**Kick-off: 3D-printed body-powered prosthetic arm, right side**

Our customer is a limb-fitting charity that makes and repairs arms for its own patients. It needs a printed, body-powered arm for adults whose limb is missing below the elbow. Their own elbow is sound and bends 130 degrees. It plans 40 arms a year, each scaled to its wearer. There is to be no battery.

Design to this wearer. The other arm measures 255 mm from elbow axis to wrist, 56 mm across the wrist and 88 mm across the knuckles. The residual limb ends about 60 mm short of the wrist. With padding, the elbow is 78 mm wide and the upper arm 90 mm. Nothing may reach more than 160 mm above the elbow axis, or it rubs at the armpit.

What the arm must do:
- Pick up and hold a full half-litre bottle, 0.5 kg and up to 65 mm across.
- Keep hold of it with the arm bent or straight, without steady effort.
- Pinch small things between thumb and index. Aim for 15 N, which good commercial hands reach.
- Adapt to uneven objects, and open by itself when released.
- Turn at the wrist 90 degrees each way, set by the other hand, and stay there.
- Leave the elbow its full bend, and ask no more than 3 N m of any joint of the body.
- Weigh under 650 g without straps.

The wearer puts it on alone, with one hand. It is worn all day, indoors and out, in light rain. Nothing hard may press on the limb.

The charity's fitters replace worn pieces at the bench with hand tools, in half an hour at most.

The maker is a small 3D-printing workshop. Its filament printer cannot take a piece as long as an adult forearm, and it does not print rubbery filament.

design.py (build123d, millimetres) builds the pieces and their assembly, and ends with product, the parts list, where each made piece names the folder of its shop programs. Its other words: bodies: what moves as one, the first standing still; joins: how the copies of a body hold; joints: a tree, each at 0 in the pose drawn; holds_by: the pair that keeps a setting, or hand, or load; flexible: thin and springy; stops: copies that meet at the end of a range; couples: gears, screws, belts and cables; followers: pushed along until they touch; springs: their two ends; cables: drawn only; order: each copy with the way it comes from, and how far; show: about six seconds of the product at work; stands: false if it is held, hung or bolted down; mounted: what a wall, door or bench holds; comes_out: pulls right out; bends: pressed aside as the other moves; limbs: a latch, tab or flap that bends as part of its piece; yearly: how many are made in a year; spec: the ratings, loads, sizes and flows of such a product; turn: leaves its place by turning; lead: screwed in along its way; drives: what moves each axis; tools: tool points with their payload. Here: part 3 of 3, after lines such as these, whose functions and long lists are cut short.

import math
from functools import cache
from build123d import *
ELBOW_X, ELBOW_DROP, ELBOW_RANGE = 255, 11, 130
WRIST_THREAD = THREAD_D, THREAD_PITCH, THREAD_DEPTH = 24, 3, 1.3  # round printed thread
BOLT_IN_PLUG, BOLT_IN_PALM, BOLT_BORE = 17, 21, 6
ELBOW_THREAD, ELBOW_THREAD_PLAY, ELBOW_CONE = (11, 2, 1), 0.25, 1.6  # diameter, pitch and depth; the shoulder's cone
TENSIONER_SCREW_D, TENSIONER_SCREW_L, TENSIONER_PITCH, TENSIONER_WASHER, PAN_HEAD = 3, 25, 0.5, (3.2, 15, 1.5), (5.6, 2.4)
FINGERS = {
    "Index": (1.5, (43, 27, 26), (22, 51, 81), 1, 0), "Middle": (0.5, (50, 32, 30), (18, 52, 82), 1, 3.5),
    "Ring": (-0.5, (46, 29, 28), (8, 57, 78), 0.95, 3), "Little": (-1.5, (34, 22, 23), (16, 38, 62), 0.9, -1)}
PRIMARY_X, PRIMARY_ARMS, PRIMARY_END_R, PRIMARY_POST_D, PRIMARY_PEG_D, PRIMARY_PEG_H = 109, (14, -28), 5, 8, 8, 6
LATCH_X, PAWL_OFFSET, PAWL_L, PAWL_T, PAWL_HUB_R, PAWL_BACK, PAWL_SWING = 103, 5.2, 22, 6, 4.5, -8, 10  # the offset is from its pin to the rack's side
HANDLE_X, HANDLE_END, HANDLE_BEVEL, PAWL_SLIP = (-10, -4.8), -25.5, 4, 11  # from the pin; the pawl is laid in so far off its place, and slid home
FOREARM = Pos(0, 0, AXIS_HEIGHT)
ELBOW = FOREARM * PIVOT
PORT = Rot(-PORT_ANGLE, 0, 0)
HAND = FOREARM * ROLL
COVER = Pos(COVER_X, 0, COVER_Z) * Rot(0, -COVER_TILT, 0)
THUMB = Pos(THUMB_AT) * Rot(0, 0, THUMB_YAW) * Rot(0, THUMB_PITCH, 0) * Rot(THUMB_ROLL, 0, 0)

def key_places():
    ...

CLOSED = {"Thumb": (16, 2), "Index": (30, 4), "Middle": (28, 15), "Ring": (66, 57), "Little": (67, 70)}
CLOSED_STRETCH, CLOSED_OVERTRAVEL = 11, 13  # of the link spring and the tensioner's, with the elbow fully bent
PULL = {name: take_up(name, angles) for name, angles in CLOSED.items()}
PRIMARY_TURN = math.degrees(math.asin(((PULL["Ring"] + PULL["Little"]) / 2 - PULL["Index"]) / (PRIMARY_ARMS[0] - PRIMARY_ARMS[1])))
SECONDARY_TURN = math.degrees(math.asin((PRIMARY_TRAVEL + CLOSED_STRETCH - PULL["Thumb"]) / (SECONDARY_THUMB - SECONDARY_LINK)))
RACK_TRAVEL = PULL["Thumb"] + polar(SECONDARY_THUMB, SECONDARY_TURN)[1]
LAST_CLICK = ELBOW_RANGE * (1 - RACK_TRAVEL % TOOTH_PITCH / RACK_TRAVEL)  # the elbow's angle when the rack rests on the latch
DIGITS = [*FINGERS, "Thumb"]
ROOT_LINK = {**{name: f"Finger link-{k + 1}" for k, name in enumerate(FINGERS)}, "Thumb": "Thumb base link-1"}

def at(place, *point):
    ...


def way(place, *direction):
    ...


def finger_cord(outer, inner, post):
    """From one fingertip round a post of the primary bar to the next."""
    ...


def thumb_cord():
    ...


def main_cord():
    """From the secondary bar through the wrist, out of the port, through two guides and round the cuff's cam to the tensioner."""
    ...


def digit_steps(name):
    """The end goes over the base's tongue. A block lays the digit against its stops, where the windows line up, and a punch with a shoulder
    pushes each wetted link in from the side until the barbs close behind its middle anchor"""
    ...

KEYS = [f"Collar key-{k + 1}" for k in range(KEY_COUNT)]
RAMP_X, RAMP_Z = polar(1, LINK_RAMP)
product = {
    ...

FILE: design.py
    # The cam is fast to the cuff, so the main cord winds on without sliding: 27 at 90 degrees, 33.5 at 130. The cords hardly stretch; the two springs give,
    # and 82% of the pull passes the bends in the wrist. The empty hand shuts at about 35 degrees, and then pinches with 8 N at 90 degrees and 11 N at 130.
    # A half-litre bottle puts 146 N and 191 N on the rack there, and bare PETG holds it 2.5 times over at 90 degrees; the fitter's rubber coat on the pads is
    # left off, like the straps. With the digits blocked at once, the cord has 275 N at 130 degrees, under a third of what its knots bear, and the elbow 2.7 N m.
    # On the latch the rack runs back 0.5 to 2.6. That takes 9 to 46 N off the grip, and the bottle is still held 1.7 times over.
    # Each ratio below spreads the empty hand's travel evenly over the whole range; the shares change with what the digits hold
    "couples": [
        {"follows": "tensioner", "drive": "tensioner screw", "ratio": TENSIONER_PITCH / 360, "between": ["Tensioner insert-1", "Tensioner screw-1"]},
        {"follows": "rack", "drive": "elbow", "ratio": RACK_TRAVEL / ELBOW_RANGE, "cable": True},
        {"follows": "overtravel", "drive": "elbow", "ratio": CLOSED_OVERTRAVEL / ELBOW_RANGE, "cable": True},
        {"follows": "secondary bar", "drive": "rack", "ratio": SECONDARY_TURN / RACK_TRAVEL, "cable": True},
        {"follows": "primary bar.slide", "drive": "secondary bar", "ratio": PULL["Index"] / SECONDARY_TURN, "between": ["Bar pin-2", "Link spring-1"]},
        {"follows": "primary bar.turn", "drive": "secondary bar", "ratio": PRIMARY_TURN / SECONDARY_TURN, "between": ["Bar pin-2", "Link spring-1"]},
        *({"follows": f"{name.lower()} {joint}", "drive": bar, "ratio": angle / travel, "cable": True}
          for names, bar, travel in ((FINGERS, "primary bar.turn", PRIMARY_TURN), (["Thumb"], "secondary bar", SECONDARY_TURN))
          for name in names for joint, angle in zip(("knuckle", "end joint"), CLOSED[name]))],
    "bends": [["Friction ring-1", "Palm-1"]],
    "drives": [],
    # No supply, motor or board: the wearer's elbow draws the main cord, and three more share its pull among the digits.
    "cables": [
        main_cord(), finger_cord("Index", "Middle", PRIMARY_ARMS[0]), finger_cord("Little", "Ring", PRIMARY_ARMS[1]), thumb_cord()],
    "order": [
        {"put": ["Forearm-1"]},
        {"put": ["Wrist plug-1"], "from": [-1, 0, 0], "travel": 30},
        *({"put": [key], "from": way(place, 0, 0, 1), "travel": 15} for key, place in zip(KEYS, key_places())),
        {"put": ["Wrist bolt-1"], "from": [-1, 0, 0], "travel": BOLT_IN_PLUG + 3, "lead": THREAD_PITCH, "at": at(FOREARM)},
        {"put": ["Lock screw-1"], "from": way(PORT, 0, 0, 1), "travel": 25},
        {"put": ["Friction ring-1"], "from": [-1, 0, 0], "travel": 35},
        {"group": "bars", "steps": [
            {"put": ["Link spring-1"]},
            *({"put": [bar], "from": way(HAND, side, 0, 0), "travel": 15} for bar, side in (("Primary bar-1", 1), ("Secondary bar-1", -1))),
            {"put": ["Bar pin-1", "Bar pin-2"], "from": way(HAND, 0, 0, 1), "travel": 12}]},
        *(digit_steps(name) for name in DIGITS),
        {"group": "cover", "steps": [
            {"put": ["Cover-1"]}, {"put": ["Cover insert-1", "Cover insert-2"], "from": way(HAND * COVER, 0, 0, -1), "travel": 20}]},
        {"group": "hand", "steps": [
            {"put": ["Palm-1"]},
            *({"put": [copy], "path": [way(HAND, 0, PAWL_SLIP, 0), way(HAND, 0, 0, 30)]} for copy in ("Latch spring-1", "Latch pawl-1")),
            {"put": ["Latch pin-1", "Latch teeth-1"], "from": way(HAND, 0, 0, 1), "travel": 30},
            *({"put": [f"@{name.lower()}"], "from": way(HAND, RAMP_X, 0, RAMP_Z), "travel": 40} for name in FINGERS),
            {"put": ["@thumb"], "from": way(HAND * THUMB, 1, 0, 0), "travel": 40},
            {"put": [ROOT_LINK["Thumb"]], "from": way(HAND * THUMB, 0, -1, 0), "travel": 40},
            {"put": ["@bars"], "from": way(HAND, 0, 0, 1), "travel": 40},
            {"put": ["@cover"], "from": way(HAND * COVER, 0, 0, 1), "travel": 35},
            *({"put": [f"Cover {part}-1", f"Cover {part}-2"], "from": way(HAND * COVER, 0, 0, -1), "travel": 45} for part in ("washer", "bolt"))]},
        {"put": ["@hand"], "from": [-1, 0, 0], "travel": BOLT_IN_PALM + 4, "lead": THREAD_PITCH, "at": at(FOREARM)},
        {"group": "tensioner", "steps": [{"put": ["Tensioner pin-1"]}, {"put": ["Tensioner insert-1"], "from": [1, 0, 0], "travel": 10}]},
        {"group": "cuff", "steps": [
            {"put": ["Cuff-1"]},
            *({"put": [copy], "from": [1, 0, 0], "travel": travel} for copy, travel in (
                ("@tensioner", 100), ("Tensioner spring-1", 70), ("Tensioner washer-1", 12), ("Tensioner screw-1", 35), ("Spring cap-1", 10)))]},
        {"put": ["@cuff"], "from": [1, 0, 0], "travel": 60},
        *({"put": [f"Elbow bolt-{k}"], "from": [0, side, 0], "travel": 20, "lead": ELBOW_THREAD[1], "at": at(ELBOW)} for k, side in ((1, 1), (2, -1)))],
    "show": [{"move": {"wrist": -60}, "seconds": 1}, {"move": {"elbow": ELBOW_RANGE}, "seconds": 1.8}, {"move": {"elbow": LAST_CLICK}, "seconds": 0.2},
             {"move": {"latch": PAWL_SWING}, "seconds": 0.4}, {"move": {"wrist": 45}, "seconds": 1}, {"move": {"latch": 0}, "seconds": 0.4}, {"move": {"elbow": 0, "wrist": 0}, "seconds": 1.6}],
    "tools": [{"on": "Palm-1", "at": at(HAND, 150, 10, -45), "payload_kg": 0.5}],
    "stands": False, "mounted": ["Cuff-1"],  # cuff and forearm are both strapped to the wearer's arm
    "spec": {"size": [620, None, None], "grams": 540}}
